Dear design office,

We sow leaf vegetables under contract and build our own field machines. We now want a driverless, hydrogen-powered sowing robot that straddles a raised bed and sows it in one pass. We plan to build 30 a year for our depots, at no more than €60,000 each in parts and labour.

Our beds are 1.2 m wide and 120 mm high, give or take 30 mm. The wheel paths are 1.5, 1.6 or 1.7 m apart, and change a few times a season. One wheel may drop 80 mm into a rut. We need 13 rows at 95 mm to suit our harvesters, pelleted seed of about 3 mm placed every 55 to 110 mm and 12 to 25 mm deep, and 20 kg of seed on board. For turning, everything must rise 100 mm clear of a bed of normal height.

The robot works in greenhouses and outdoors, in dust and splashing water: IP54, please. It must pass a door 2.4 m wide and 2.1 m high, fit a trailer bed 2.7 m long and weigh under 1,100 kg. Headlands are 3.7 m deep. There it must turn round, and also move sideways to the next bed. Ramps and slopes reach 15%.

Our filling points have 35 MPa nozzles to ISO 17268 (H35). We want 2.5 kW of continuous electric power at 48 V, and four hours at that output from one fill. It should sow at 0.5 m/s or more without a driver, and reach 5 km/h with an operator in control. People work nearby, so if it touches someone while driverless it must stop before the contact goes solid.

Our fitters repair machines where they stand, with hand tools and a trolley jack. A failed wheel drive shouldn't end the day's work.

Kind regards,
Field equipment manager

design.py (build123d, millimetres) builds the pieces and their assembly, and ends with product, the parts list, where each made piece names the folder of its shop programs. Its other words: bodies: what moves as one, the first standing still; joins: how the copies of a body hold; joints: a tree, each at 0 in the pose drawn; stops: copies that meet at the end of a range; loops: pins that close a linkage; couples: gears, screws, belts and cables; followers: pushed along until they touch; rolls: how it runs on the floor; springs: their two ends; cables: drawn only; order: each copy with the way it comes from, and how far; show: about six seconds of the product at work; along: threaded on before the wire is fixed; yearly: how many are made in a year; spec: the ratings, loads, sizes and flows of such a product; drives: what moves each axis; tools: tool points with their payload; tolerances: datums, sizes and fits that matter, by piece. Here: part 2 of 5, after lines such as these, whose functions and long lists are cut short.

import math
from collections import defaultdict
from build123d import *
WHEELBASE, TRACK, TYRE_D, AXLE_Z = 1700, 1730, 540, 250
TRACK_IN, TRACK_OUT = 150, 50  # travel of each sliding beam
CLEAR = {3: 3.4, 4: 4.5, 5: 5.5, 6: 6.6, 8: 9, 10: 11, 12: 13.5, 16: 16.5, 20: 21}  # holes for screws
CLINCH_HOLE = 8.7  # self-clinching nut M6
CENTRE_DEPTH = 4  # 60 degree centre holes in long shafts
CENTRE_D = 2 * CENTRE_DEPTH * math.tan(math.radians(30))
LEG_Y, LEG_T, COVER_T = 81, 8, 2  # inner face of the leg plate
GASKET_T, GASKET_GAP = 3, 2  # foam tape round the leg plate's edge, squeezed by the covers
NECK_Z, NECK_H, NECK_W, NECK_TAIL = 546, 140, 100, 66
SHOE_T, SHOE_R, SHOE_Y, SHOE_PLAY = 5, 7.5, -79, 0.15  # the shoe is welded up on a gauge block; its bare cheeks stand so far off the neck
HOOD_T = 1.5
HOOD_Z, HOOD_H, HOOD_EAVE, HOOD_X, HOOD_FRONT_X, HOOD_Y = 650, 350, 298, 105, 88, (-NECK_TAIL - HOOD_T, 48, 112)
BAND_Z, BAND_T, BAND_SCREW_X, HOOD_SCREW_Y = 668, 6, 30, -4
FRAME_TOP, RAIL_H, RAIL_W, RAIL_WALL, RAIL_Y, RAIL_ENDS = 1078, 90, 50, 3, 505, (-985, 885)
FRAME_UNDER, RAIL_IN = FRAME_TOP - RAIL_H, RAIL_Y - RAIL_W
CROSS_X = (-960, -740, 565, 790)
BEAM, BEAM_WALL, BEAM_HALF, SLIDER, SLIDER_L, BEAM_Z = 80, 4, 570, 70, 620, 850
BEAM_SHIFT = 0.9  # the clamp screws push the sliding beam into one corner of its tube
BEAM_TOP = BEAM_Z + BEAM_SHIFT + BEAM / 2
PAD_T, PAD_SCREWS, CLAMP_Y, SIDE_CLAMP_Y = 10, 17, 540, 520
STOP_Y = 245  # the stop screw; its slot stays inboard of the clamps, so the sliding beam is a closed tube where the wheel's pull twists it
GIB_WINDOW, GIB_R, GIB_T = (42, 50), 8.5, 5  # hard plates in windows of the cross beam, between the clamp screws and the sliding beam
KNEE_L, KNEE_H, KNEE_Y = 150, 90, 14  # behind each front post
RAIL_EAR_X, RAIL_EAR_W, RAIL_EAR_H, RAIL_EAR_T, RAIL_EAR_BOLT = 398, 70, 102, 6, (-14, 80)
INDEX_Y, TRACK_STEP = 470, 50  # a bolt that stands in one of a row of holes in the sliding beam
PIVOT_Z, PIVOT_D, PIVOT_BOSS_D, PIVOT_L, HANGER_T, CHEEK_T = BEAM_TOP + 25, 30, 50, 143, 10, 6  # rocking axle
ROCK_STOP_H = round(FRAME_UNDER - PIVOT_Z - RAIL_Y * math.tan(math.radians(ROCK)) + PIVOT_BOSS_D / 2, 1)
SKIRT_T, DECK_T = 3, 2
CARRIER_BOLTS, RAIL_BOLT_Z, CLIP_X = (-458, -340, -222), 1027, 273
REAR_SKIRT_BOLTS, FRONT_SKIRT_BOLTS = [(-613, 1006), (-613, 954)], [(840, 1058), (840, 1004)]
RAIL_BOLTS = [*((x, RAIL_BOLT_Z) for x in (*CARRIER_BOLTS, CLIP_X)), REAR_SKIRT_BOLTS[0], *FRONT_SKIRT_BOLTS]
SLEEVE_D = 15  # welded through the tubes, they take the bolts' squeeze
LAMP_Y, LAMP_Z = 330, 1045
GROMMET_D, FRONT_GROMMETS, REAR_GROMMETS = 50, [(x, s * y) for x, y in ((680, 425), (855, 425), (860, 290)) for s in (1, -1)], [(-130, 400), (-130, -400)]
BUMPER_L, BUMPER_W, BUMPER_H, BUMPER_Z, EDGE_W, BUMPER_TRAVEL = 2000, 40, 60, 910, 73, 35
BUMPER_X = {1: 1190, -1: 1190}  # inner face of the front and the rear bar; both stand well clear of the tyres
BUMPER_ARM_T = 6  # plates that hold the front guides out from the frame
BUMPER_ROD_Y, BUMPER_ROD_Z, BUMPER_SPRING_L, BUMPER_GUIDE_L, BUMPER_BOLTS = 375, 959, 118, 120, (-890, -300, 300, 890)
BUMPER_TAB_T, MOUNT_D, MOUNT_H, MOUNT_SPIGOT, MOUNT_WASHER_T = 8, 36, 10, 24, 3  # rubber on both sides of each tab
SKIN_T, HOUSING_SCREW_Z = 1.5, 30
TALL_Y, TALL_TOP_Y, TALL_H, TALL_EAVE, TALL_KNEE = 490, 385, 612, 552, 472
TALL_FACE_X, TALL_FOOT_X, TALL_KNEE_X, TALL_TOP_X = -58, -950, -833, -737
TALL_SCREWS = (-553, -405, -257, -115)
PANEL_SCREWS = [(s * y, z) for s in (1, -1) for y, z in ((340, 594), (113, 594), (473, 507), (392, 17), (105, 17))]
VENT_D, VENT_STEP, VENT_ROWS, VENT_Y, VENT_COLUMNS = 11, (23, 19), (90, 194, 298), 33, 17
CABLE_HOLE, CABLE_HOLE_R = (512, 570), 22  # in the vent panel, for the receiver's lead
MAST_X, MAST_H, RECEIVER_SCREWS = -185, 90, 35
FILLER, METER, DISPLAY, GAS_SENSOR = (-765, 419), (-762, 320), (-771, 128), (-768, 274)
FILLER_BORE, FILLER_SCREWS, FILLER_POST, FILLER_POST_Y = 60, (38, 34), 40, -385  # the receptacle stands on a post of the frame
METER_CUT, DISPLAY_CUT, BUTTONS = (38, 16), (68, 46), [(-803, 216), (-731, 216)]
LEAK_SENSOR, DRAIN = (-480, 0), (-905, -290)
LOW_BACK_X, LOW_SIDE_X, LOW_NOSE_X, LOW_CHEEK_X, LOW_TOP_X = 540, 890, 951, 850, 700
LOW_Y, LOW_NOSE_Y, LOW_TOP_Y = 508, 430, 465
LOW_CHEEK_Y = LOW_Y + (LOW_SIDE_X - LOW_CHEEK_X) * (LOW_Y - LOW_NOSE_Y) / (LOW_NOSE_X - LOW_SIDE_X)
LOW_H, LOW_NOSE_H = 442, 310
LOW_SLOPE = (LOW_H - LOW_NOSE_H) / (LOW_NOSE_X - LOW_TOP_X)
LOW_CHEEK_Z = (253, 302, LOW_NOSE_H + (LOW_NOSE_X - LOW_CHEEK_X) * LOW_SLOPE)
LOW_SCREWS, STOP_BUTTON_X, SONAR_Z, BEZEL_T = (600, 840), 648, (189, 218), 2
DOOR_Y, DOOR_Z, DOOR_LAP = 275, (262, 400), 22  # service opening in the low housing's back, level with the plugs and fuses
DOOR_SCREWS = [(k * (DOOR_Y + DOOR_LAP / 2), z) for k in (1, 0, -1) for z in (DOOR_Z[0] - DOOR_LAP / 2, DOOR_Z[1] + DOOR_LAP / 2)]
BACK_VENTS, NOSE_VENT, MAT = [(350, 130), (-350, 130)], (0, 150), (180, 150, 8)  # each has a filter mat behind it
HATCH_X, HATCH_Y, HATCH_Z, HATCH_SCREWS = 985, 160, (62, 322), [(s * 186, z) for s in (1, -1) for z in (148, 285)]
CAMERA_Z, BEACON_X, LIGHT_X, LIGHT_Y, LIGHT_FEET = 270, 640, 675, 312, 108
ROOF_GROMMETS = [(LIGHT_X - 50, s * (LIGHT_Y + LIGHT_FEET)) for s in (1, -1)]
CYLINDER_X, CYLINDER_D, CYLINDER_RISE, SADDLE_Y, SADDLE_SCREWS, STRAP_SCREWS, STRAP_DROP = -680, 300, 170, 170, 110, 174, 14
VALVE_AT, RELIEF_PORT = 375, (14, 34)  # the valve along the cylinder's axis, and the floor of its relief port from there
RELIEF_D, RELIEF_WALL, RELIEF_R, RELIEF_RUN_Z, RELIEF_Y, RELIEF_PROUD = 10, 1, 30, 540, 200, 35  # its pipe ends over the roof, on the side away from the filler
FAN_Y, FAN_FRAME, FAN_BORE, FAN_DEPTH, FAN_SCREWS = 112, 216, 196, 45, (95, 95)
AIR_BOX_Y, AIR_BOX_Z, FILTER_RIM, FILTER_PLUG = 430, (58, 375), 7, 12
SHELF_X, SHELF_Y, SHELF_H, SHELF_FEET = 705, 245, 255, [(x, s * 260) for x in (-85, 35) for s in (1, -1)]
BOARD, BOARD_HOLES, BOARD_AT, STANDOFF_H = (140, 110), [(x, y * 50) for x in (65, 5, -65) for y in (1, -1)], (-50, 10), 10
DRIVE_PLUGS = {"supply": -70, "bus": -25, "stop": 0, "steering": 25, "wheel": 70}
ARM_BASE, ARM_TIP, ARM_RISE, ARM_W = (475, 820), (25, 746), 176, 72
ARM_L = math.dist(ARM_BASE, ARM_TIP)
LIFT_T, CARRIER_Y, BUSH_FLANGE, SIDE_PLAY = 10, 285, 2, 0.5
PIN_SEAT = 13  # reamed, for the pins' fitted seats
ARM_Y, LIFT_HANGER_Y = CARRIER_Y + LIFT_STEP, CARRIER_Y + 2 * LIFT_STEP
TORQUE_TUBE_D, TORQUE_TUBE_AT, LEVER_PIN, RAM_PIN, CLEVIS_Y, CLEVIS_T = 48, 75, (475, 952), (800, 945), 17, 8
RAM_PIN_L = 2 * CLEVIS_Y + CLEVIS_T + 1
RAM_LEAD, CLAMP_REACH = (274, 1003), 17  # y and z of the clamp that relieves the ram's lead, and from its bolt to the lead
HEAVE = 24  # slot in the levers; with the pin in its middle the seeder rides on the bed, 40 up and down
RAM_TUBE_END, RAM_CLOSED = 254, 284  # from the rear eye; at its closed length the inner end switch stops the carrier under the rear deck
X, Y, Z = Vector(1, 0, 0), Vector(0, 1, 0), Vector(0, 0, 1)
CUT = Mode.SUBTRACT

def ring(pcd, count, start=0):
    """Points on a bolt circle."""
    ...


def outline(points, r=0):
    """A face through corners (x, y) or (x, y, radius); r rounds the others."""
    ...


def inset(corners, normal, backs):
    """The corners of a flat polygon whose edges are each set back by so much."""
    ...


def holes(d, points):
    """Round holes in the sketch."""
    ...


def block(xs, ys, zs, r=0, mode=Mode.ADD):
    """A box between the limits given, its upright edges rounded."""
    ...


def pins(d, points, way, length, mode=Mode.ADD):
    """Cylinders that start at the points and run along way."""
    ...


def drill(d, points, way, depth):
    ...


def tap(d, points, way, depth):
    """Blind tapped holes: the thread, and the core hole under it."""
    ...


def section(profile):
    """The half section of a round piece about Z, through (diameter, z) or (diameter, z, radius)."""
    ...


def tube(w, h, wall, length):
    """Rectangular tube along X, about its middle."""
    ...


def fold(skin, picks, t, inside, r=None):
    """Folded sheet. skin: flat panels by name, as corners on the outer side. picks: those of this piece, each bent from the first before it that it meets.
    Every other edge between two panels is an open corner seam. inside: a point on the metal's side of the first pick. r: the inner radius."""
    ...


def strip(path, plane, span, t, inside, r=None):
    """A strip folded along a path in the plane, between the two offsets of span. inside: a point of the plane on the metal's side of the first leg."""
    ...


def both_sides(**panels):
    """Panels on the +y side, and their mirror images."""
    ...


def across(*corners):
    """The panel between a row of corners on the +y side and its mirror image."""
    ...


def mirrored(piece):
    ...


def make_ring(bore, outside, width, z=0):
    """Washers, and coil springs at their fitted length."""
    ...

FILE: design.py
def make_hood_band():
    h, y = HOOD_X - HOOD_T, NECK_W / 2 + BAND_T
    with BuildPart() as part:
        add(strip([(-h, -22), (-h, y), (h, y), (h, -22)], Plane.XY, (-17, 13), BAND_T, (0, 0)))
        drill(CLEAR[6], [(s * BAND_SCREW_X, y, -8) for s in (1, -1)], -Y, BAND_T)
        drill(6, [(-h, HOOD_SCREW_Y, 0)], X, 2 * h)
    return part.part


def hood_skin():
    (back, knee, front), x, f, h, eave = HOOD_Y, HOOD_X, HOOD_FRONT_X, HOOD_H, HOOD_EAVE
    skin = {"front": [(-f, front, 0), (f, front, 0), (f, front, eave), (-f, front, eave)], "slope": [(-f, front, eave), (f, front, eave), (x, knee, h), (-x, knee, h)],
            "top": [(-x, knee, h), (x, knee, h), (x, back, h), (-x, back, h)], "back": [(-x, back, h), (x, back, h), (x, back, 0), (-x, back, 0)]}
    for s in (1, -1):
        skin["corner", s] = [(s * f, front, 0), (s * x, knee, 0), (s * x, knee, h), (s * f, front, eave)]
        skin["side", s] = [(s * x, knee, 0), (s * x, back, 0), (s * x, back, h), (s * x, knee, h)]
    return skin


def make_steering_hood():
    with BuildPart() as part:
        add(fold(hood_skin(), ["front", ("corner", 1), ("corner", -1), ("side", 1), ("side", -1)], HOOD_T, (0, 0, 100)))
        drill(CLEAR[6], [(-HOOD_X, HOOD_SCREW_Y, BAND_Z - HOOD_Z)], X, 2 * HOOD_X)
        drill(10, [(0, HOOD_Y[2], BAND_Z - HOOD_Z)], -Y, HOOD_T)
    return part.part


def make_steering_hood_cap():
    with BuildPart() as part:
        add(fold(hood_skin(), ["top", "slope", "back"], HOOD_T, (0, 0, 100)))
        drill(CLEAR[6], [(0, HOOD_Y[0], BAND_Z - HOOD_Z)], Y, HOOD_T)  # the third screw keeps the cover from tilting
    return part.part


# ---------------------------------------------------------------- frame and beams
def make_side_rail():
    """Its origin is on its middle line, at x = 0 of the machine."""
    with BuildPart() as part:
        add(Pos(sum(RAIL_ENDS) / 2, 0, 0) * tube(RAIL_W, RAIL_H, RAIL_WALL, RAIL_ENDS[1] - RAIL_ENDS[0]))
        drill(SLEEVE_D, [(x, -RAIL_W / 2, z - FRAME_TOP + RAIL_H / 2) for x, z in RAIL_BOLTS], Y, RAIL_W)
    return part.part


def make_rail_sleeve():
    return make_ring(CLEAR[10], SLEEVE_D, RAIL_W)


def make_cross_member(wall=RAIL_WALL):
    with BuildPart() as part:
        add(tube(RAIL_W, RAIL_H, wall, 2 * RAIL_IN))
        drill(6, [(200, 0, -RAIL_H / 2)], Z, wall)  # vent for welding
    return part.part


def make_pivot_member():
    """The two that carry the rocking pin, and with it the moment of the rear wheels' pull."""
    return make_cross_member(BEAM_WALL)


def make_beam_post():
    with BuildPart() as part:
        add(tube(SLIDER, RAIL_W, BEAM_WALL, FRAME_UNDER - BEAM_TOP))
        drill(5.5, [(0, 0, -RAIL_W / 2)], Z, BEAM_WALL)  # vent for welding
    return part.part


def make_post_knee():
    """It leads the front wheel's pull into the rail; its origin is the corner between rail and post."""
    return plate((0, 0), [(0, 0), (-KNEE_L, 0), (-KNEE_L, -10), (-10, -KNEE_H), (0, -KNEE_H)], 5)


def make_rail_cap():
    """It keeps the rail's front end square over the post"""
    with BuildPart() as part:
        with BuildSketch():
            RectangleRounded(RAIL_W - RAIL_WALL, RAIL_H - RAIL_WALL, 1.5 * RAIL_WALL)
        extrude(amount=RAIL_WALL)
    return part.part


def make_rail_ear():
    """It stands on the rail behind the low housing."""
    h = RAIL_EAR_W / 2
    return plate((0, 0), [(-h, 0), (h, 0), (h, RAIL_EAR_H, 5), (-h, RAIL_EAR_H, 5)], RAIL_EAR_T, bolt=(10, [RAIL_EAR_BOLT]))


def make_rock_stop():
    return tube(RAIL_W, RAIL_W, RAIL_WALL, ROCK_STOP_H)


def make_skirt_tab():
    x, z = REAR_SKIRT_BOLTS[1]
    with BuildPart() as part:
        with BuildSketch(Plane.XZ):
            add(outline([(-20, FRAME_UNDER - z), (20, FRAME_UNDER - z), (20, -18, 8), (-20, -18, 8)]))
            holes(10, [(0, 0)])
        extrude(amount=7.5, both=True)
    return part.part


def make_cross_beam():
    """Along X; the side screws pass its +y wall."""
    h = BEAM / 2
    with BuildPart() as part:
        add(tube(BEAM, BEAM, BEAM_WALL, 2 * BEAM_HALF))
        for s in (1, -1):
            with BuildSketch(Plane((s * CLAMP_Y, 0, h), X, Z), Plane((s * SIDE_CLAMP_Y, h, 0), X, Y)):
                RectangleRounded(*GIB_WINDOW, GIB_R)
            extrude(amount=-BEAM_WALL, mode=CUT)
            drill(CLEAR[10], [(s * STOP_Y, h, 0), (s * INDEX_Y, h, -BEAM_SHIFT)], -Y, BEAM_WALL)
    return part.part


def make_gib():
    """It spreads the push of two clamp screws to the corners of the sliding beam."""
    with BuildPart() as part:
        with BuildSketch():
            RectangleRounded(GIB_WINDOW[0] - 0.6, GIB_WINDOW[1] - 0.6, GIB_R)
        extrude(amount=GIB_T)
    return part.part


def make_clamp_pad():
    with BuildPart() as part:
        with BuildSketch():
            RectangleRounded(54, 60, 5)
            holes(10, [(0, PAD_SCREWS), (0, -PAD_SCREWS)])
        extrude(amount=PAD_T)
    return part.part


def make_stop_pad():
    with BuildPart() as part:
        with BuildSketch():
            RectangleRounded(36, 36, 5)
            holes(10, [(0, 0)])
        extrude(amount=PAD_T)
    return part.part


def make_index_pad():
    """It takes the side clamp screws and the index bolt; y points down."""
    index = INDEX_Y - SIDE_CLAMP_Y
    with BuildPart() as part:
        with BuildSketch():
            add(outline([(index - 15, -30), (27, -30), (27, 30), (index - 15, 30)], 5))
            holes(10, [(0, PAD_SCREWS), (0, -PAD_SCREWS), (index, BEAM_SHIFT)])
        extrude(amount=PAD_T / 2, both=True)
    return part.part


def make_sliding_beam():
    """x = 0 is its outer end. The slot in its top wall takes the stop screw, and the holes the index bolt."""
    stop, past = STOP_Y - TRACK / 2 - SHOE_Y, 6.5 - math.sqrt(1.5**2 - BEAM_SHIFT**2)
    with BuildPart() as part:
        add(Pos(-SLIDER_L / 2, 0, 0) * tube(SLIDER, SLIDER, BEAM_WALL, SLIDER_L))
        block((stop - TRACK_OUT - past, stop + TRACK_IN + past), (-6.5, 6.5), (SLIDER / 2 - BEAM_WALL - 1, SLIDER / 2), 6.5, CUT)
        drill(CLEAR[10], [(stop - STOP_Y + INDEX_Y + k, 0, SLIDER / 2) for k in range(-TRACK_OUT, TRACK_IN + 1, TRACK_STEP)], -Z, BEAM_WALL)
    return part.part


def make_pivot_hanger():
    """Its origin is the pivot."""
    with BuildPart() as part:
        with BuildSketch(Plane.XZ):
            add(outline([(-90, 150, 8), (90, 150, 8), (90, 66, 10), (28, -38, 25), (-28, -38, 25), (-90, 66, 10)]))
            holes(PIVOT_D + 0.3, [(0, 0)])
        extrude(amount=HANGER_T / 2, both=True)
    return part.part


def make_pivot_cheek():
    """Welded to each side of the rear beam, round the boss. Its origin is the pivot."""
    foot = -PIVOT_BOSS_D / 2 - BEAM + 12
    with BuildPart() as part:
        with BuildSketch(Plane.XZ):
            add(outline([(-80, foot, 8), (80, foot, 8), (80, -40, 10), (30, 40, 25), (-30, 40, 25), (-80, -40, 10)]))
            holes(PIVOT_BOSS_D + 0.3, [(0, 0)])
        extrude(amount=CHEEK_T / 2, both=True)
    return part.part


def make_pivot_boss():
    h, d = PIVOT_L / 2, PIVOT_BOSS_D
    with BuildPart() as part:
        revolve(section([(37, -h), (d - 2, -h), (d, 1 - h), (d, h - 1), (d - 2, h), (37, h), (36, h - 0.5), (36, h - 32), (33, h - 32), (33, 32 - h), (36, 32 - h), (36, 0.5 - h)]), Axis.Z)
        drill(6, [(d / 2, 0, 0)], -X, 12)
    return part.part


def bush(bore, outside, length, flange, thick):
    """A flanged bush: the flange stands on z = 0, the shank points down."""
    with BuildPart() as part:
        revolve(section([(bore, -length), (outside - 1, -length), (outside, 0.5 - length), (outside, 0), (flange, 0), (flange, thick), (bore + 1, thick), (bore, thick - 0.5)]), Axis.Z)
    return part.part


def make_pivot_bush():
    return bush(PIVOT_D, 36.08, 30, 48, 2.8)


def shoulder_pin(head, height, flats, d, length, thread, end, centred=False, seat=None):
    """Head with two flats on z = 0, shoulder and thread below. seat: diameter and length of a fitted step between these."""
    step = [(seat[0], -length), (seat[0], 0.5 - length - seat[1]), (thread, -length - seat[1])] if seat else [(thread, -length)]
    with BuildPart() as part:
        revolve(section([(0, height), (head - 2, height), (head, height - 1), (head, 0), (d, 0), (d, 0.3 - length), (d - 0.6, -length), *step, (thread, 1.5 - end), (thread - 3, -end),
                         *([(CENTRE_D, -end), (0, CENTRE_DEPTH - end)] if centred else [(0, -end)])]), Axis.Z)
        for s in (1, -1):
            block(sorted((s * flats / 2, s * head)), (-head, head), (2, height), mode=CUT)
    return part.part


def make_rocking_pin():
    return shoulder_pin(44, 12, 36, PIVOT_D - 0.1, 169.5, 20, 200, centred=True)


def make_rear_skirt():
    x, y = RAIL_ENDS[0] - SKIRT_T - 3, RAIL_Y + SKIRT_T
    side = [(x, y, FRAME_TOP - 6), (-565, y, FRAME_TOP - 6), (-565, y, 960), (-615, y, 900), (-720, y, 900), (-720, y, 975), (-900, y, 975), (x, y, 991)]
    skin = {"end": across(side[0], side[-1]), **both_sides(side=side)}
    with BuildPart() as part:
        add(Pos(-x, 0, -FRAME_TOP) * fold(skin, list(skin), SKIRT_T, (0, 0, FRAME_TOP)))
        drill(CLEAR[10], [(bx - x, -y, z - FRAME_TOP) for bx, z in REAR_SKIRT_BOLTS], Y, 2 * y)
    return part.part


def make_front_skirt():
    """Its origin is under the middle of the low housing's nose."""
    top, y, x, n = -0.5, RAIL_Y + SKIRT_T, LOW_SIDE_X - LOW_NOSE_X, LOW_NOSE_Y
    skin = {"end": across((0, n, top), (0, n, -80)), **both_sides(corner=[(0, n, top), (x, y, top), (x, y, -106), (0, n, -80)],
            side=[(x, y, top), (-250, y, top), (-250, y, -100), (-200, y, -134), (-153, y, -134), (x, y, -106)])}
    with BuildPart() as part:
        add(fold(skin, list(skin), SKIRT_T, (-100, 0, 0)))
        drill(CLEAR[10], [(bx - LOW_NOSE_X, -y, z - FRAME_TOP) for bx, z in FRONT_SKIRT_BOLTS], Y, 2 * y)
        for s in (1, -1):
            drill(CLEAR[5], [(0, s * LAMP_Y + k * 55, LAMP_Z - FRAME_TOP) for k in (1, -1)], -X, SKIRT_T)
            drill(8, [(0, s * LAMP_Y, LAMP_Z - FRAME_TOP)], -X, SKIRT_T)
            block((-5, 1), sorted((s * 150, s * 250)), (-90, -66), mode=CUT)
    return part.part


# Bought units that stand on a deck or the shelf: place, size, and the half spacing of the M6 holes in their base
REAR_UNITS = {"Fuel cell": ([(-275, 0)], (250, 460, 340), (60, 190)), "Fuel cell converter": ([(-330, 350)], (260, 170, 110), (90, 0)), "Fuel cell controller": ([(-340, -345)], (200, 130, 60), (70, 0))}
FRONT_UNITS = {"Battery": ([(SHELF_X - 25, 0)], (250, 470, 235), (60, 190)), "Servo drive": ([(680, s * y) for s in (1, -1) for y in (305, 367)], (200, 55, 135), (60, 0))}
SHELF_UNITS = {"Computer": ([(-50, -150)], (140, 160, 62), (0, 55)), "Converter": ([(-55, 160)], (120, 130, 45), (0, 45)), "Contactor": ([(82, 180)], (66, 80, 70), (0, 28)),
               "Main fuse": ([(82, 75)], (40, 100, 42), (0, 35)), "Safety relay": ([(82, -45)], (70, 100, 48), (0, 35)), "Busbar": ([(82, -170)], (70, 120, 38), (0, 45))}


def feet(half):
    return sorted({(i * half[0], j * half[1]) for i in (1, -1) for j in (1, -1)})


def unit_screws(units):
    return [(x + i, y + j) for places, _, half in units.values() for x, y in places for i, j in feet(half)]


def fans():
    """The x of the stack's two fans' faces, and their centres in y and z from the top of the frame."""
    [(x, _)], (length, _, height), _ = REAR_UNITS["Fuel cell"]
    return x + length / 2 + FAN_DEPTH, [(s * FAN_Y, DECK_T + height / 2) for s in (1, -1)]


def fan_screws():
    return [(y + i, z + j) for y, z in fans()[1] for i, j in feet(FAN_SCREWS)]


def make_stack_carrier():
    """A pan between the rails, under the fuel cell; its origin is the middle of its top."""
    x, y = 145, RAIL_IN
    skin = {"top": across((-x, y, 0), (x, y, 0)), **both_sides(end=[(-x, y, 0), (x, y, 0), (x, y, -75), (-x, y, -75)]), **{s: across((s * x, y, 0), (s * x, y, -75)) for s in (1, -1)}}
    with BuildPart() as part:
        add(fold(skin, list(skin), DECK_T, (0, 0, -20)))
        drill(CLEAR[10], [(bx - CARRIER_BOLTS[1], -y, RAIL_BOLT_Z - FRAME_TOP) for bx in CARRIER_BOLTS], Y, 2 * y)
        drill(CLEAR[6], [(sx - CARRIER_BOLTS[1], sy, 0) for sx, sy in unit_screws(REAR_UNITS)], -Z, DECK_T)
        block((-105, -25), (-260, 260), (-DECK_T, 0), 20, CUT)
    return part.part


def deck(plan, length, screws):
    """A floor with an upstand along each side; plan: its corners on the +y side, of which the first two carry the upstand."""
    (x0, y), (x1, _) = plan[:2]
    skin = {"floor": across(*((px, py, 0) for px, py in plan)), **both_sides(side=[(x0, y, 0), (x1, y, 0), (x1, y, length), (x0, y, length)])}
    add(fold(skin, list(skin), DECK_T, (0, 0, 10)))
    drill(CLINCH_HOLE, [(x, -y, HOUSING_SCREW_Z) for x in screws], Y, 2 * y)


def make_rear_deck():
    y = TALL_Y - SKIN_T
    with BuildPart() as part:
        deck([(TALL_FOOT_X + 18, y), (TALL_FACE_X - 12, y)], 45, TALL_SCREWS)
        drill(CLEAR[6], [(*p, 0) for p in unit_screws(REAR_UNITS)], Z, DECK_T)
        drill(CLEAR[8], [(CYLINDER_X + i, j, 0) for i, j in feet((SADDLE_SCREWS, SADDLE_Y))], Z, DECK_T)
        drill(GROMMET_D, [(*p, 0) for p in REAR_GROMMETS], Z, DECK_T)
        drill(14, [(*DRAIN, 0)], Z, DECK_T)  # drain for the stack's water
    return part.part


def make_front_deck():
    y = LOW_Y - SKIN_T
    with BuildPart() as part:
        deck([(LOW_BACK_X + 4, y), (LOW_SIDE_X - 4, y), (LOW_NOSE_X - 4, LOW_NOSE_Y - 2)], 45, LOW_SCREWS)
        drill(CLEAR[6], [(*p, 0) for p in unit_screws(FRONT_UNITS) + [(SHELF_X + x, y) for x, y in SHELF_FEET]], Z, DECK_T)
        drill(GROMMET_D, [(*p, 0) for p in FRONT_GROMMETS], Z, DECK_T)
    return part.part


def make_cable_clip():
    """Rubber-lined P-clip: the bolt runs along Z, the cables along X."""
    with BuildPart() as part:
        with BuildSketch(Plane.YZ):
            add(outline([(-14, 0), (80, 0, 12), (80, 50, 12), (26, 50, 12), (26, 4), (-14, 4)]))
            add(outline([(30, 4), (76, 4), (76, 46), (30, 46)], 8), mode=CUT)
        extrude(amount=12, both=True)
        drill(CLEAR[10], [(0, 0, 0)], Z, 4)
    return part.part


def make_cable_clamp():
    """Rubber-lined P-clip for one lead: the bolt runs along Z, the lead along X."""
    with BuildPart() as part:
        with BuildSketch(Plane.YZ):
            add(outline([(9, 0), (-CLAMP_REACH - 7, 0, 6), (-CLAMP_REACH - 7, 14, 6), (7 - CLAMP_REACH, 14, 6), (7 - CLAMP_REACH, 2), (9, 2)]))
            holes(8, [(-CLAMP_REACH, 7)])
        extrude(amount=8, both=True)
        drill(CLEAR[8], [(0, 0, 0)], Z, 2)
    return part.part


# ---------------------------------------------------------------- bumpers
def make_bumper_bar():
    with BuildPart() as part:
        add(tube(BUMPER_W, BUMPER_H, 2, BUMPER_L))
        drill(SLEEVE_D, [(x, -BUMPER_W / 2, 0) for x in BUMPER_BOLTS], Y, BUMPER_W)
    return part.part


def make_bumper_sleeve():
    return make_ring(CLEAR[8], SLEEVE_D, BUMPER_W)


def make_bumper_tab():
    """Its origin is the rod's centre."""
    foot = BUMPER_Z + BUMPER_H / 2 - BUMPER_ROD_Z
    with BuildPart() as part:
        with BuildSketch(Plane.XZ):
            add(outline([(-35, foot), (35, foot), (20, 21, 14), (-20, 21, 14)]))
            holes(MOUNT_SPIGOT, [(0, 0)])
        extrude(amount=BUMPER_TAB_T / 2, both=True)
    return part.part


def make_rubber_mount():
    """One of a pair, with a steel sleeve for the bolt; z = 0 lies on the tab. They let the bar swing 3 degrees, so a push at one end slides one rod alone."""
    with BuildPart() as part:
        revolve(section([(12.2, -BUMPER_TAB_T / 2), (MOUNT_SPIGOT, -BUMPER_TAB_T / 2), (MOUNT_SPIGOT, 0), (MOUNT_D, 0), (MOUNT_D, MOUNT_H), (12.2, MOUNT_H)]), Axis.Z)
    return part.part


def make_bumper_guide():
    """z = 0 is the face that the spring bears on."""
    with BuildPart() as part:
        block((-20, 20), (FRAME_UNDER - BUMPER_ROD_Z - 50, FRAME_UNDER - BUMPER_ROD_Z), (-BUMPER_GUIDE_L, 0))
        drill(24, [(0, 0, 0)], -Z, BUMPER_GUIDE_L)
    return part.part


def make_bumper_arm():
    """One of the pair beside each front guide; its origin is the top of its rear end, under the cross member."""
    length = BUMPER_X[1] - BUMPER_SPRING_L - CROSS_X[3] + RAIL_W / 2
    return plate((0, 0), [(0, 0), (length, 0), (length, -50), (0, -50)], BUMPER_ARM_T)


def make_bumper_rod():
    """z = 0 bears on the mount's washer; the thick part is the stop."""
    stop, end = BUMPER_TRAVEL + BUSH_FLANGE - BUMPER_SPRING_L, -BUMPER_SPRING_L - BUMPER_GUIDE_L - BUSH_FLANGE
    with BuildPart() as part:
        revolve(section([(0, 0), (25, 0), (26, -0.5), (26, stop), (19.9, stop), (19.9, end + 1), (17.9, end), (0, end)]), Axis.Z)
        tap(12, [(0, 0, 0)], -Z, 21)
        tap(12, [(0, 0, end)], Z, 21)
    return part.part


def make_bumper_spring():
    return make_ring(28, 36, BUMPER_SPRING_L - BUSH_FLANGE)


def make_safety_edge():
    """Along X; its back lies on y = 0."""
    h = BUMPER_H / 2 - 2
    with BuildPart() as part:
        with BuildSketch(Plane.YZ):
            add(outline([(0, -h, 3), (EDGE_W, 5 - h, 22), (EDGE_W, h - 5, 22), (0, h, 3)]))
        extrude(amount=BUMPER_L / 2 + 3, both=True)
        extrude(Plane.YZ * outline([(16, 6 - h), (EDGE_W - 6, 10 - h), (EDGE_W - 6, h - 10), (16, h - 6)], 14), BUMPER_L / 2 - 3, both=True, mode=CUT)
        drill(8, [(x, 0, 0) for x in BUMPER_BOLTS], Y, 13)
    return part.part


def make_tube_plug():
    """Its ribs stand 0.6 proud, and are drawn as pressed in"""
    with BuildPart() as part:
        block((-BUMPER_W / 2, BUMPER_W / 2), (-BUMPER_H / 2, BUMPER_H / 2), (0, 3), 4)
        block((1.97 - BUMPER_W / 2, BUMPER_W / 2 - 1.97), (1.97 - BUMPER_H / 2, BUMPER_H / 2 - 1.97), (-14, 0), 2.1)
    return part.part


# ---------------------------------------------------------------- tall housing; z = 0 is the top of the frame
def tall_skin():
    x, y, yt = TALL_FACE_X - SKIN_T, TALL_Y, TALL_TOP_Y
    foot, knee, eave, top = (TALL_FOOT_X, y, 0.5), (TALL_KNEE_X, y, TALL_KNEE), (TALL_TOP_X, y, TALL_EAVE), (TALL_TOP_X, yt, TALL_H)
    return {"top": across(top, (x, yt, TALL_H)), "end": across(foot, knee), "brow": across(knee, top),
            **both_sides(eave=[top, (x, yt, TALL_H), (x, y, TALL_EAVE), eave], side=[foot, knee, eave, (x, y, TALL_EAVE), (x, y, 0.5)], facet=[knee, eave, top])}


def make_tall_hood():
    near = lambda *points: [(x, -TALL_Y, z) for x, z in points]
    with BuildPart() as part:
        add(fold(tall_skin(), ["top", "eave+", "eave-", "side+", "side-"], SKIN_T, (-400, 0, 200)))
        drill(CLEAR[6], near(*((x, HOUSING_SCREW_Z) for x in TALL_SCREWS)), Y, 2 * TALL_Y)
        drill(FILLER_BORE + 2, near(FILLER), Y, SKIN_T)
        drill(CLEAR[5], near(*((FILLER[0] + i, FILLER[1] + j) for i, j in feet(FILLER_SCREWS))), Y, SKIN_T)
        drill(CLEAR[6], near(*((GAS_SENSOR[0] + s * 30, GAS_SENSOR[1]) for s in (1, -1))), Y, SKIN_T)
        drill(18.4, near(*BUTTONS), Y, SKIN_T)
        for (x, z), w, h in ((METER, *METER_CUT), (DISPLAY, *DISPLAY_CUT)):
            block((x - w, x + w), (-TALL_Y, SKIN_T - TALL_Y), (z - h, z + h), mode=CUT)
        drill(130, [(MAST_X, 0, TALL_H)], -Z, SKIN_T)  # under the mast
        drill(RELIEF_D + 5, [(CYLINDER_X + RELIEF_PORT[0], RELIEF_Y, TALL_H)], -Z, SKIN_T)  # for the relief pipe
        drill(CLEAR[6], [(LEAK_SENSOR[0], LEAK_SENSOR[1] + s * 30, TALL_H) for s in (1, -1)], -Z, SKIN_T)
    return part.part


def make_tall_end():
    lean = Plane((TALL_FOOT_X, 0, 0.5), Y, Vector(TALL_KNEE - 0.5, 0, TALL_FOOT_X - TALL_KNEE_X))
    with BuildPart() as part:
        add(fold(tall_skin(), ["end", "brow", "facet+", "facet-"], SKIN_T, (-400, 0, 200)))
        with BuildSketch(lean):  # air outlet
            with Locations((0, 330)), GridLocations(200, 26, 4, 8):
                SlotOverall(170, 10)
        extrude(amount=2 * SKIN_T, both=True, mode=CUT)
    return part.part


def tall_face(back):
    """The outline of the inner end in y and z, set back by so much."""
    corners = [Vector(y, z) for _, y, z in across((0, TALL_Y, 0.5), (0, TALL_Y, TALL_EAVE), (0, TALL_TOP_Y, TALL_H))]
    return [(p.X, p.Y) for p in inset(corners, Z, [back] * len(corners))]


def make_tall_frame():
    """Welded into the hood's open end; it takes the vent panel's screws."""
    with BuildPart() as part:
        with BuildSketch(Plane.YZ):
            add(outline(tall_face(SKIN_T + 0.05), 3))
            add(outline(tall_face(32), 12), mode=CUT)
            holes(6, PANEL_SCREWS)
        extrude(amount=-6)
    return part.part


def vent_holes():
    dy, dz = VENT_STEP
    return [(s * (VENT_Y + (k + row % 2 / 2) * dy), z + row * dz) for s in (1, -1) for z in VENT_ROWS for row in range(4) for k in range(VENT_COLUMNS)]


def cable_hole(grown=0):
    r, low, high = CABLE_HOLE_R + grown, CABLE_HOLE[0] - grown, CABLE_HOLE[1] + grown
    return outline([(-r, low), (r, low), (r, high), (-r, high)], r)


def make_panel_grommet():
    with BuildPart() as part:
        for grown, x0, x1 in ((1.5, -SKIN_T - 2, -SKIN_T), (0, -SKIN_T, 0), (2, 0, 2)):
            extrude(Plane.YZ.offset(x0) * Face(cable_hole(grown).outer_wire(), [cable_hole(-3).outer_wire()]), x1 - x0, dir=X)
    return part.part


def make_vent_panel():
    circle = lambda d, p: Wire.make_circle(d / 2, Plane((*p, 0)))
    openings = [cable_hole().outer_wire(), *(circle(CLEAR[6], p) for p in PANEL_SCREWS), *(circle(VENT_D, p) for p in vent_holes())]
    with BuildPart() as part:
        extrude(Plane.YZ * Face(outline(tall_face(0), 3).outer_wire(), openings), SKIN_T, dir=-X, clean=False)
    return part.part


def make_antenna_mast():
    square = [(1, 1), (-1, 1), (-1, -1), (1, -1)]
    top, foot = [(x * 92, y * 92, MAST_H) for x, y in square], [(x * 115, y * 115, 0.55) for x, y in square]
    skin = {"top": top, **{k: [top[k - 1], top[k], foot[k], foot[k - 1]] for k in range(4)}}
    slope = Plane((115, 0, 0.55), Y, Vector(MAST_H - 0.55, 0, 23))
    with BuildPart() as part:
        add(fold(skin, list(skin), COVER_T, (0, 0, 0)))
        drill(CLEAR[6], [(*p, MAST_H) for p in feet((RECEIVER_SCREWS, RECEIVER_SCREWS))], -Z, COVER_T)
        drill(24, [(0, 0, MAST_H)], -Z, COVER_T)
        extrude(slope * outline([(-90, -5), (-45, -5), (-45, 20, 8), (-90, 20, 8)]), 4, both=True, mode=CUT)
        with BuildSketch(Plane(Rot(0, 0, 180) * slope.location)):  # leaked gas leaves at the highest point, under the receiver's rim
            with Locations((0, MAST_H - 13)):
                SlotOverall(90, 6)
        extrude(amount=4, both=True, mode=CUT)
    return part.part


def make_receiver():
    with BuildPart() as part:
        for z, half, r in ((0, 104, 45), (14, 112, 50), (24, 112, 50), (56, 98, 50), (74, 70, 45)):
            with BuildSketch(Plane.XY.offset(z)):
                RectangleRounded(2 * half, 2 * half, r)
        loft(ruled=True)
        with BuildSketch(Plane.YZ.offset(101)):
            with Locations((0, 37)):
                Ellipse(46, 11)
        window = extrude(amount=15, mode=Mode.PRIVATE)
        add([window.rotate(Axis.Z, 90 * k) for k in range(4)], mode=CUT)
        drill(6, [(*p, 0) for p in feet((RECEIVER_SCREWS, RECEIVER_SCREWS))], Z, 12)
        pins(18, [(0, 0, 0)], -Z, 16)
    return part.part


# Panel fittings: z = 0 is the panel's outer face
def make_filler_flange():
    """The nozzle reaches the receptacle through it."""
    with BuildPart() as part:
        block((-47, 47), (-43, 43), (0, 6), 8)
        revolve(section([(0, 0), (FILLER_BORE + 10, 0), (FILLER_BORE + 6, 22), (0, 22)]), Axis.Z)
        drill(FILLER_BORE, [(0, 0, 0)], Z, 22)
        drill(CLEAR[5], [(*p, 0) for p in feet(FILLER_SCREWS)], Z, 6)
    return part.part


def make_filler_cap():
    with BuildPart() as part:
        revolve(section([(0, 2), (FILLER_BORE, 2), (FILLER_BORE, 12), (26, 12), (26, 26, 3), (0, 26)]), Axis.Z)
    return part.part


def make_instrument(w, h, bezel, r, depth):
    """A case for a cut-out of twice w by twice h, with its bezel and the recess of its glass."""
    with BuildPart() as part:
        block((-w - bezel, w + bezel), (-h - bezel, h + bezel), (0, 6), r)
        block((0.3 - w, w - 0.3), (0.3 - h, h - 0.3), (-depth, 0), 1)
        block((12 - w, w - 12), (8 - h, h - 8), (4, 6), mode=CUT)
    return part.part


def make_instrument_glass(w, h):
    with BuildPart() as part:
        block((12 - w, w - 12), (8 - h, h - 8), (4, 5.5))
    return part.part


def make_instrument_clip(w, h):
    with BuildPart() as part:
        block((-w - 7, w + 7), (-h - 7, h + 7), (-SKIN_T - 8, -SKIN_T), 3)
        block((0.3 - w, w - 0.3), (0.3 - h, h - 0.3), (-SKIN_T - 8, -SKIN_T), 1, CUT)
    return part.part


def make_button(face):
    """Push button or ultrasonic sensor with an M18 barrel."""
    with BuildPart() as part:
        revolve(section([(0, -32), (15, -32), (15, -18), (18, -18), (18, 0), (face, 0), (face - 2, 4), (face - 7, 4), (face - 7, 2.5), (0, 2.5)]), Axis.Z)
    return part.part


def make_stop_button():
    with BuildPart() as part:
        revolve(section([(0, -48), (19, -48), (19, -16), (22, -16), (22, 0), (30, 0), (30, 10), (20, 12), (20, 18), (42, 18), (42, 30, 8), (0, 30)]), Axis.Z)
    return part.part


def make_sensor():
    """A gas sensor in a small case, with two M6 holes in its back."""
    with BuildPart() as part:
        block((-40, 40), (-16, 16), (0, 26), 5)
        pins(18, [(0, 0, 26)], Z, 8)
        drill(6, [(30, 0, 0), (-30, 0, 0)], Z, 12)
    return part.part


# ---------------------------------------------------------------- hydrogen plant and electrics
def make_cylinder():
    """Along Z, with two lipped rubber bands where it is held."""
    d = CYLINDER_D - 6
    with BuildPart() as part:
        revolve(section([(0, -330), (d, -330, 110), (d, 330, 110), (50, 330), (50, 350), (30, 350), (30, 318), (d - 24, 318, 98), (d - 24, -318, 98), (0, -318)]), Axis.Z)
        for z in (SADDLE_Y, -SADDLE_Y):
            band = [(d - 2, 20), (CYLINDER_D + 6, 20), (CYLINDER_D + 6, 15.1), (CYLINDER_D, 15.1)]
            revolve(section([*((dia, z + h) for dia, h in band), *((dia, z - h) for dia, h in reversed(band))]), Axis.Z)
    return part.part


def make_cylinder_valve():
    """Solenoid valve, regulator, and the relief device with a compression fitting for its pipe."""
    with BuildPart() as part:
        pins(30, [(0, 0, 325)], Z, 25)
        block((-32, 32), (-32, 32), (350, 400), 6)
        pins(44, [(32, 0, VALVE_AT)], X, 60)
        pins(34, [(0, -32, VALVE_AT)], -Y, 40)
        pins(20, [(RELIEF_PORT[0], 32, VALVE_AT)], Y, 14)
        drill(RELIEF_D, [(*RELIEF_PORT, VALVE_AT)], Y, 12)
    return part.part


def relief_path():
    """The corners of the relief pipe, from the floor of its port."""
    foot, y = DECK_T + CYLINDER_RISE + RELIEF_PORT[1], VALVE_AT + RELIEF_Y
    return [(0, 0, 0), (0, 0, RELIEF_RUN_Z - foot), (0, y, RELIEF_RUN_Z - foot), (0, y, TALL_H + RELIEF_PROUD - foot)]


def make_relief_pipe():
    with BuildPart() as part:
        with BuildLine():
            FilletPolyline(*relief_path(), radius=RELIEF_R)
        with BuildSketch():
            Circle(RELIEF_D / 2)
            Circle(RELIEF_D / 2 - RELIEF_WALL, mode=CUT)
        sweep()
    return part.part


def make_filler_post():
    """Along X from the deck; the receptacle passes through it along Z."""
    x = FILLER[1] - DECK_T
    with BuildPart() as part:
        add(Pos((x + 25) / 2, 0, 0) * tube(FILLER_POST, FILLER_POST, 2, x + 25))
        drill(CLEAR[20], [(x, 0, -FILLER_POST / 2)], Z, FILLER_POST)
    return part.part


def make_filler():
    """ISO 17268 H35 receptacle with a bulkhead shank; z = 0 lies on the post. It ends inside the hood, which lifts off past it."""
    back = -FILLER_POST - 14
    with BuildPart() as part:
        revolve(section([(0, back - 12), (14, back - 12), (14, back), (20, back), (20, 0), (32, 0), (32, 8), (25, 8), (25, 42), (21, 45), (12, 45), (12, 30), (0, 30)]), Axis.Z)
    return part.part


def make_air_box():
    """It joins the fans to the vent panel, so they draw only outside air, through the filter; x = 0 lies on the fans."""
    (face, centres), y, (z0, z1) = fans(), AIR_BOX_Y, AIR_BOX_Z
    x = TALL_FACE_X - SKIN_T - FILTER_RIM - face
    skin = {"back": across((0, y, z0), (0, y, z1)), **both_sides(end=[(0, y, z0), (x, y, z0), (x, y, z1), (0, y, z1)]), **{z: across((0, y, z), (x, y, z)) for z in AIR_BOX_Z}}
    with BuildPart() as part:
        add(fold(skin, list(skin), SKIN_T, (10, 0, z0 + 10)))
        drill(FAN_BORE, [(0, *p) for p in centres], X, SKIN_T)
        drill(CLEAR[6], [(0, *p) for p in fan_screws()], X, SKIN_T)
    return part.part


def make_air_filter():
    """Its rim is shut between the air box and the vent panel, whose inner face is x = 0."""
    with BuildPart() as part:
        for grown, xs in ((6, (-FILTER_RIM, 0)), (-SKIN_T, (-FILTER_RIM - FILTER_PLUG, -FILTER_RIM))):
            block(xs, (-AIR_BOX_Y - grown, AIR_BOX_Y + grown), (AIR_BOX_Z[0] - grown, AIR_BOX_Z[1] + grown))
    return part.part


def make_cylinder_saddle():
    """Its origin is the cylinder's axis."""
    w, top = STRAP_SCREWS + 18, -STRAP_DROP - 3.5
    with BuildPart() as part:
        with BuildSketch(Plane.XZ):
            add(outline([(-w, top, 3), (-w, -55, 20), (-135, -CYLINDER_RISE, 5), (135, -CYLINDER_RISE, 5), (w, -55, 20), (w, top, 3)]))
            holes(CYLINDER_D, [(0, 0)])
        extrude(amount=10, both=True)
        tap(8, [(s * STRAP_SCREWS, 0, top) for s in (1, -1)], -Z, 17)
        tap(8, [(s * SADDLE_SCREWS, 0, -CYLINDER_RISE) for s in (1, -1)], Z, 17)
    return part.part

def make_cylinder_strap():
    r, w, t, z = CYLINDER_D / 2, STRAP_SCREWS + 16, 2, -STRAP_DROP
    with BuildPart() as part:
        with BuildSketch(Plane.XZ):
            add(outline([(-w, z - t), (-r, z - t, 2 * t), (-r, r, r), (r, r, r), (r, z - t, 2 * t), (w, z - t), (w, z), (r + t, z, t), (r + t, r + t, r + t), (-r - t, r + t, r + t), (-r - t, z, t), (-w, z)]))
        extrude(amount=15, both=True)
        drill(CLEAR[8], [(s * STRAP_SCREWS, 0, z) for s in (1, -1)], -Z, t)
    return part.part


def make_unit(name):
    """A bought unit by its outside: case, fins or fans, and terminals."""
    _, (l, w, h), half = {**REAR_UNITS, **FRONT_UNITS, **SHELF_UNITS}[name]
    with BuildPart() as part:
        block((-l / 2, l / 2), (-w / 2, w / 2), (0, h), 5)
        if name == "Fuel cell":
            for y in (-FAN_Y, FAN_Y):
                block((l / 2, l / 2 + FAN_DEPTH), (y - FAN_FRAME / 2, y + FAN_FRAME / 2), ((h - FAN_FRAME) / 2, (h + FAN_FRAME) / 2))
                drill(FAN_BORE, [(l / 2 + FAN_DEPTH, y, h / 2)], -X, 12)
                pins(70, [(l / 2 + 30, y, h / 2)], X, 13)
            drill(6, [(l / 2 + FAN_DEPTH, y, z - DECK_T) for y, z in fan_screws()], -X, 14)
            add([Solid.make_box(6, 5, h - 60, Plane((-l / 2, y, 30))) for y in range(-200, 200, 20)], mode=CUT)
            pins(16, [(x, -w / 2, h - 50) for x in (-60, 60)], -Y, 20)
            pins(18, [(x, w / 2, 220) for x in (-20, 20)], Y, 20)
        if name in ("Fuel cell converter", "Computer", "Converter"):
            add([Solid.make_box(l, 5, 10, Plane((-l / 2, y, h - 10))) for y in range(15 - w // 2, w // 2 - 15, 12)], mode=CUT)
        if name == "Servo drive":
            add([Solid.make_box(l, 10, 5, Plane((-l / 2, -w / 2, z))) for z in range(20, h - 10, 12)], mode=CUT)
            pins(20, [(x, 0, h) for x in DRIVE_PLUGS.values()], Z, 14)
        if name == "Battery":
            pins(20, [(l / 2, y, h - 50) for y in (-150, 150)], X, 18)
        if name in ("Contactor", "Main fuse", "Busbar"):
            pins(12, [(0, s * w / 4, h) for s in (1, -1)], Z, 12)
        drill(6, [(*p, 0) for p in feet(half)], Z, 14)
    return part.part


def make_shelf():
    """A bridge over the battery; its origin is the middle of its footprint."""
    y, h = SHELF_Y, SHELF_H
    with BuildPart() as part:
        add(strip([(-y - 30, DECK_T), (-y, DECK_T), (-y, h), (y, h), (y, DECK_T), (y + 30, DECK_T)], Plane.YZ, (-130, 130), DECK_T, (-y - 10, 0)))
        drill(CLINCH_HOLE, [(*p, 0) for p in SHELF_FEET], Z, DECK_T)
        drill(CLEAR[6], [(*p, h) for p in unit_screws(SHELF_UNITS)], -Z, DECK_T)
        drill(4.2, [(BOARD_AT[0] + x, BOARD_AT[1] + y, h) for x, y in BOARD_HOLES], -Z, DECK_T)
    return part.part


def make_io_board():
    with BuildPart() as part:
        with BuildSketch():
            Rectangle(*BOARD)
            holes(3.2, BOARD_HOLES)
        extrude(amount=1.6)
    return part.part


# ---------------------------------------------------------------- low housing; z = 0 is the top of the frame
def low_skin():
    (z1, z2, z3), b, yc = LOW_CHEEK_Z, LOW_BACK_X, LOW_CHEEK_Y
    side = [(LOW_SIDE_X, LOW_Y, 0.5), (LOW_SIDE_X, LOW_Y, z1), (LOW_CHEEK_X, yc, z2), (LOW_CHEEK_X, yc, z3), (LOW_TOP_X, LOW_TOP_Y, LOW_H)]
    back, foot, brow = [(b, y, z) for _, y, z in side], (LOW_NOSE_X, LOW_NOSE_Y, 0.5), (LOW_NOSE_X, LOW_NOSE_Y, LOW_NOSE_H)
    bands = {name: [back[k], side[k], side[k + 1], back[k + 1]] for k, name in enumerate(("side", "under", "cheek", "eave"))}
    return {"top": across(back[4], side[4]), "slope": across(side[4], side[3], brow), "nose": across(foot, brow), "back": across(*back),
            **both_sides(**bands, corner=[foot, *side[:4], brow])}


def stop_button_seat(s):
    """The plane of the stop button on the eave of side s."""
    rise, run = LOW_H - LOW_CHEEK_Z[2], LOW_CHEEK_Y - LOW_TOP_Y
    return Plane((STOP_BUTTON_X, s * (LOW_TOP_Y + run / 2), LOW_H - rise / 2), X, (0, s * rise, run))


def sonar_seats(heights=SONAR_Z):
    out = lambda s: (LOW_Y - LOW_NOSE_Y, s * (LOW_NOSE_X - LOW_SIDE_X), 0)
    return [Plane(((LOW_SIDE_X + LOW_NOSE_X) / 2, s * (LOW_Y + LOW_NOSE_Y) / 2, z), Z, out(s)) for s in (1, -1) for z in heights]


def make_sonar_bezel():
    """Round a pair of sonars, which clamp it; its origin is the lower one."""
    step = SONAR_Z[1] - SONAR_Z[0]
    with BuildPart() as part:
        with BuildSketch():
            with Locations((step / 2, 0)):
                SlotCenterToCenter(step, 33)
            holes(18.4, [(0, 0), (step, 0)])
        extrude(amount=BEZEL_T)
    return part.part


def make_low_side():
    seat = stop_button_seat(1)
    with BuildPart() as part:
        add(fold(low_skin(), ["side+", "under+", "cheek+", "eave+"], SKIN_T, (700, 0, 100)))
        drill(CLEAR[6], [(x, LOW_Y, HOUSING_SCREW_Z) for x in LOW_SCREWS], -Y, SKIN_T)
        drill(22.4, [seat.origin + seat.z_dir], -seat.z_dir, 4)
    return part.part


def make_low_side_mirrored():
    return mirrored(make_low_side())


def make_low_roof():
    with BuildPart() as part:
        add(fold(low_skin(), ["top", "slope"], SKIN_T, (700, 0, 100)))
        drill(CLEAR[6], [(LIGHT_X, s * LIGHT_Y + k * LIGHT_FEET, LOW_H) for s in (1, -1) for k in (1, -1)] + [(BEACON_X + x, y, LOW_H) for x, y in ring(70, 3)], -Z, SKIN_T)
        drill(12, [(*p, LOW_H) for p in [(BEACON_X, 0), *ROOF_GROMMETS]], -Z, SKIN_T)
    return part.part


def make_low_nose():
    with BuildPart() as part:
        add(fold(low_skin(), ["nose", "corner+", "corner-"], SKIN_T, (700, 0, 100)))
        drill(CLINCH_HOLE, [(LOW_NOSE_X, y, z) for y, z in HATCH_SCREWS], -X, SKIN_T)
        with BuildSketch(Plane.YZ.offset(LOW_NOSE_X)):  # air from the hatch's slots, and the camera's lead
            with Locations(NOSE_VENT):
                RectangleRounded(MAT[0] - 20, MAT[1] - 20, 15)
            with Locations((0, CAMERA_Z)):
                Circle(6)
        extrude(amount=-SKIN_T, mode=CUT)
        for seat in sonar_seats():
            drill(18.4, [seat.origin + seat.z_dir], -seat.z_dir, 4)
    return part.part


def door_face(lap=0):
    """The service opening in y and z, or an outline that laps over it."""
    y, z0, z1 = DOOR_Y + lap, DOOR_Z[0] - lap, DOOR_Z[1] + lap
    return outline([(-y, z0), (y, z0), (y, z1), (-y, z1)], 10)


def make_low_back():
    with BuildPart() as part:
        add(fold(low_skin(), ["back"], SKIN_T, (700, 0, 100)))
        with BuildSketch(Plane.YZ.offset(LOW_BACK_X)):  # vents behind the drives
            with Locations(*BACK_VENTS), GridLocations(1, 24, 1, 6):
                SlotOverall(MAT[0] - 20, 8)
            add(door_face())
        extrude(amount=SKIN_T, mode=CUT)
        drill(CLINCH_HOLE, [(LOW_BACK_X, *p) for p in DOOR_SCREWS], X, SKIN_T)
    return part.part


def make_service_door():
    with BuildPart() as part:
        with BuildSketch(Plane.YZ):
            add(door_face(DOOR_LAP))
            holes(CLEAR[6], DOOR_SCREWS)
        extrude(amount=-COVER_T)
    return part.part


def make_door_gasket():
    with BuildPart() as part:
        with BuildSketch(Plane.YZ):
            add(door_face(DOOR_LAP - 2))
            add(door_face(), mode=CUT)
            holes(CLEAR[6], DOOR_SCREWS)
        extrude(amount=-GASKET_T)
    return part.part


def make_filter_mat():
    with BuildPart() as part:
        with BuildSketch():
            Rectangle(*MAT[:2])
        extrude(amount=MAT[2])
    return part.part


def make_hatch():
    """The raised panel on the nose, which runs up over the roof."""
    x, n, y, (z0, z1) = HATCH_X, LOW_NOSE_X + SKIN_T, HATCH_Y, HATCH_Z
    roof = lambda px, lift: (px, y, LOW_NOSE_H + (LOW_NOSE_X - px) * LOW_SLOPE + lift)
    chin, heel, brow, root, crest, tip, toe = (x, y, z0), (n, y, z0), (x, y, z1), roof(n, 1), roof(835, 29), roof(795, 9), roof(795, 1)
    skin = {"front": across(chin, brow), "slope": across(brow, crest), "lip": across(crest, tip),
            **both_sides(side=[chin, brow, crest, tip, toe, root, heel], foot=[heel, root, (n, y + 42, root[2]), (n, y + 42, z0)])}
    with BuildPart() as part:
        add(fold(skin, list(skin), SKIN_T, (n, 0, 200)))
        drill(CLEAR[6], [(n, hy, z) for hy, z in HATCH_SCREWS], -X, SKIN_T)
        drill(CLEAR[5], [(x, s * 45, CAMERA_Z) for s in (1, -1)], -X, SKIN_T)
        drill(12, [(x, 0, CAMERA_Z)], -X, SKIN_T)
        with BuildSketch(Plane.YZ.offset(x)):
            with Locations((0, 156)):
                SlotOverall(52, 16, rotation=90)
            with Locations((0, z0 + 18)), GridLocations(62, 1, 4, 1):
                SlotOverall(50, 9)
        extrude(amount=-SKIN_T, mode=CUT)
    return part.part


def make_camera():
    with BuildPart() as part:
        block((-68, 68), (-32, 32), (0, 28), 4)
        block((-64, 64), (-28, 28), (28, 46), 14)
        drill(20, [(x, 0, 46) for x in (-40, 0, 40)], -Z, 2)
        drill(5, [(45, 0, 0), (-45, 0, 0)], Z, 12)
    return part.part


def make_lamp():
    with BuildPart() as part:
        block((-82, 82), (-18, 18), (0, 22), 8)
        block((-72, 72), (-10, 10), (19, 22), 5, CUT)
        drill(5, [(55, 0, 0), (-55, 0, 0)], Z, 12)
    return part.part


def make_light_bar():
    """Along Y, shining toward +x, on two feet."""
    with BuildPart() as part:
        extrude(Plane.XZ * outline([(-26, 10, 14), (20, 10, 3), (20, 46, 3), (-26, 46, 14)]), LIGHT_FEET + 4, both=True)
        block((17, 20), (12 - LIGHT_FEET, LIGHT_FEET - 12), (16, 40), mode=CUT)
        for s in (1, -1):
            block((-14, 14), sorted((s * (LIGHT_FEET - 10), s * (LIGHT_FEET + 12))), (0, 36), 4)
        drill(6, [(0, s * LIGHT_FEET, 0) for s in (1, -1)], Z, 12)
    return part.part


def make_light_lens():
    with BuildPart() as part:
        block((17, 19.5), (12 - LIGHT_FEET, LIGHT_FEET - 12), (16, 40))
    return part.part


def make_beacon_base():
    with BuildPart() as part:
        revolve(section([(0, 0), (122, 0), (122, 5), (104, 5), (102, 32), (0, 32)]), Axis.Z)
        drill(4, [(*p, 5) for p in ring(112, 6)], -Z, 4)
        drill(6, [(*p, 0) for p in ring(70, 3)], Z, 12)
    return part.part


def make_beacon_lens():
    with BuildPart() as part:
        revolve(section([(94, 32), (100, 32), (96, 101, 14), (0, 101), (0, 98), (90, 98, 11)]), Axis.Z)
    return part.part


def make_beacon_guard():
    with BuildPart() as part:
        for z in (52, 78, 104):
            revolve(section([(108, z), (114, z), (114, z + 3), (108, z + 3)]), Axis.Z)
        pins(4, [(*p, 1) for p in ring(112, 6)], Z, 105)
    return part.part


# ---------------------------------------------------------------- lift: plates lie in XZ
def about(origin, points):
    """Machine points (x, z) or (x, z, radius), taken from a piece's origin."""
    return [(p[0] - origin[0], p[1] - origin[1], *p[2:]) for p in points]


def plate(origin, corners, t, r=0, **bores):
    """A flat plate about its middle plane; each bore is (diameter, points)."""
    with BuildPart() as part:
        with BuildSketch(Plane.XZ):
            add(outline(about(origin, corners), r))
            for d, points in bores.values():
                holes(d, about(origin, points))
        extrude(amount=t / 2, both=True)
    return part.part


def above(point):
    return point[0], point[1] + ARM_RISE


def torque_tube():
    return tuple(a + (b - a) * TORQUE_TUBE_AT / ARM_L for a, b in zip(ARM_BASE, ARM_TIP))


def make_lift_hanger():
    face = CROSS_X[2] - RAIL_W / 2
    corners = [(face, 1070), (440, 1035, 25), (440, 785, 30), (520, 785, 30), (face + 44, FRAME_UNDER), (face, FRAME_UNDER)]
    return plate(ARM_BASE, corners, LIFT_T, pins=(PIN_SEAT, [ARM_BASE, above(ARM_BASE)]))


def make_lift_arm():
    with BuildPart() as part:
        with BuildSketch(Plane.XZ):
            with Locations((ARM_L / 2, 0)):
                SlotCenterToCenter(ARM_L, ARM_W)
            holes(24, [(0, 0), (ARM_L, 0)])
        extrude(amount=LIFT_T / 2, both=True)
    return part.part


def make_torque_tube():
    return make_ring(TORQUE_TUBE_D - 10, TORQUE_TUBE_D, 2 * ARM_Y - LIFT_T, LIFT_T / 2 - ARM_Y)


def make_lift_lever():
    (x, z), (px, pz) = torque_tube(), LEVER_PIN
    corners = [(x - 55, z - 20, 30), (x + 25, z - 58, 30), (px + 32, pz + 25, 18), (px - HEAVE - 20, pz + 25, 18)]
    with BuildPart() as part:
        add(plate((x, z), corners, CLEVIS_T, tube=(TORQUE_TUBE_D + 0.3, [(x, z)])))
        with BuildSketch(Plane.XZ):  # in line with the ram
            with Locations(Location((px - x, pz - z), math.degrees(math.atan2(pz - RAM_PIN[1], px - RAM_PIN[0])))), Locations((HEAVE / 2, 0)):
                SlotOverall(HEAVE + 12, 12.3)
        extrude(amount=CLEVIS_T, both=True, mode=CUT)
    return part.part


def make_ram_lug():
    x, z = RAM_PIN
    return plate(RAM_PIN, [(x - 30, FRAME_UNDER), (x + 12, FRAME_UNDER), (x + 24, z - 22, 18), (x - 22, z - 22, 18)], CLEVIS_T, pin=(12.3, [RAM_PIN]))


def make_ram_pin():
    return shoulder_pin(22, 6, 19, 11.95, RAM_PIN_L, 10, RAM_PIN_L + 18, centred=True)


def make_ram():
    """Electric cylinder along Z from its rear eye, with gearbox and motor."""
    with BuildPart() as part:
        extrude(Plane.XZ * outline([(-14, -14, 13), (14, -14, 13), (14, 36), (-14, 36)]), 12.5, both=True)
        block((-29, 29), (-30, 95), (36, 80), 20)
        pins(50, [(0, 0, 80)], Z, RAM_TUBE_END - 80)
        pins(56, [(0, 64, 80)], Z, 115)
        drill(25.3, [(0, 0, RAM_TUBE_END)], -Z, 211)
        drill(12.2, [(0, -15, 0)], Y, 30)
    return part.part


def make_ram_rod():
    """From its eye, down along Z. The eye's shank meets the tube 1 past the end switch."""
    shank = RAM_CLOSED - RAM_TUBE_END - 1
    with BuildPart() as part:
        extrude(Plane.XZ * outline([(-14, 14, 13), (14, 14, 13), (14, -shank), (-14, -shank)]), 12.5, both=True)
        pins(25, [(0, 0, -shank)], -Z, 205)
        drill(12.2, [(0, -15, 0)], Y, 30)
    return part.part
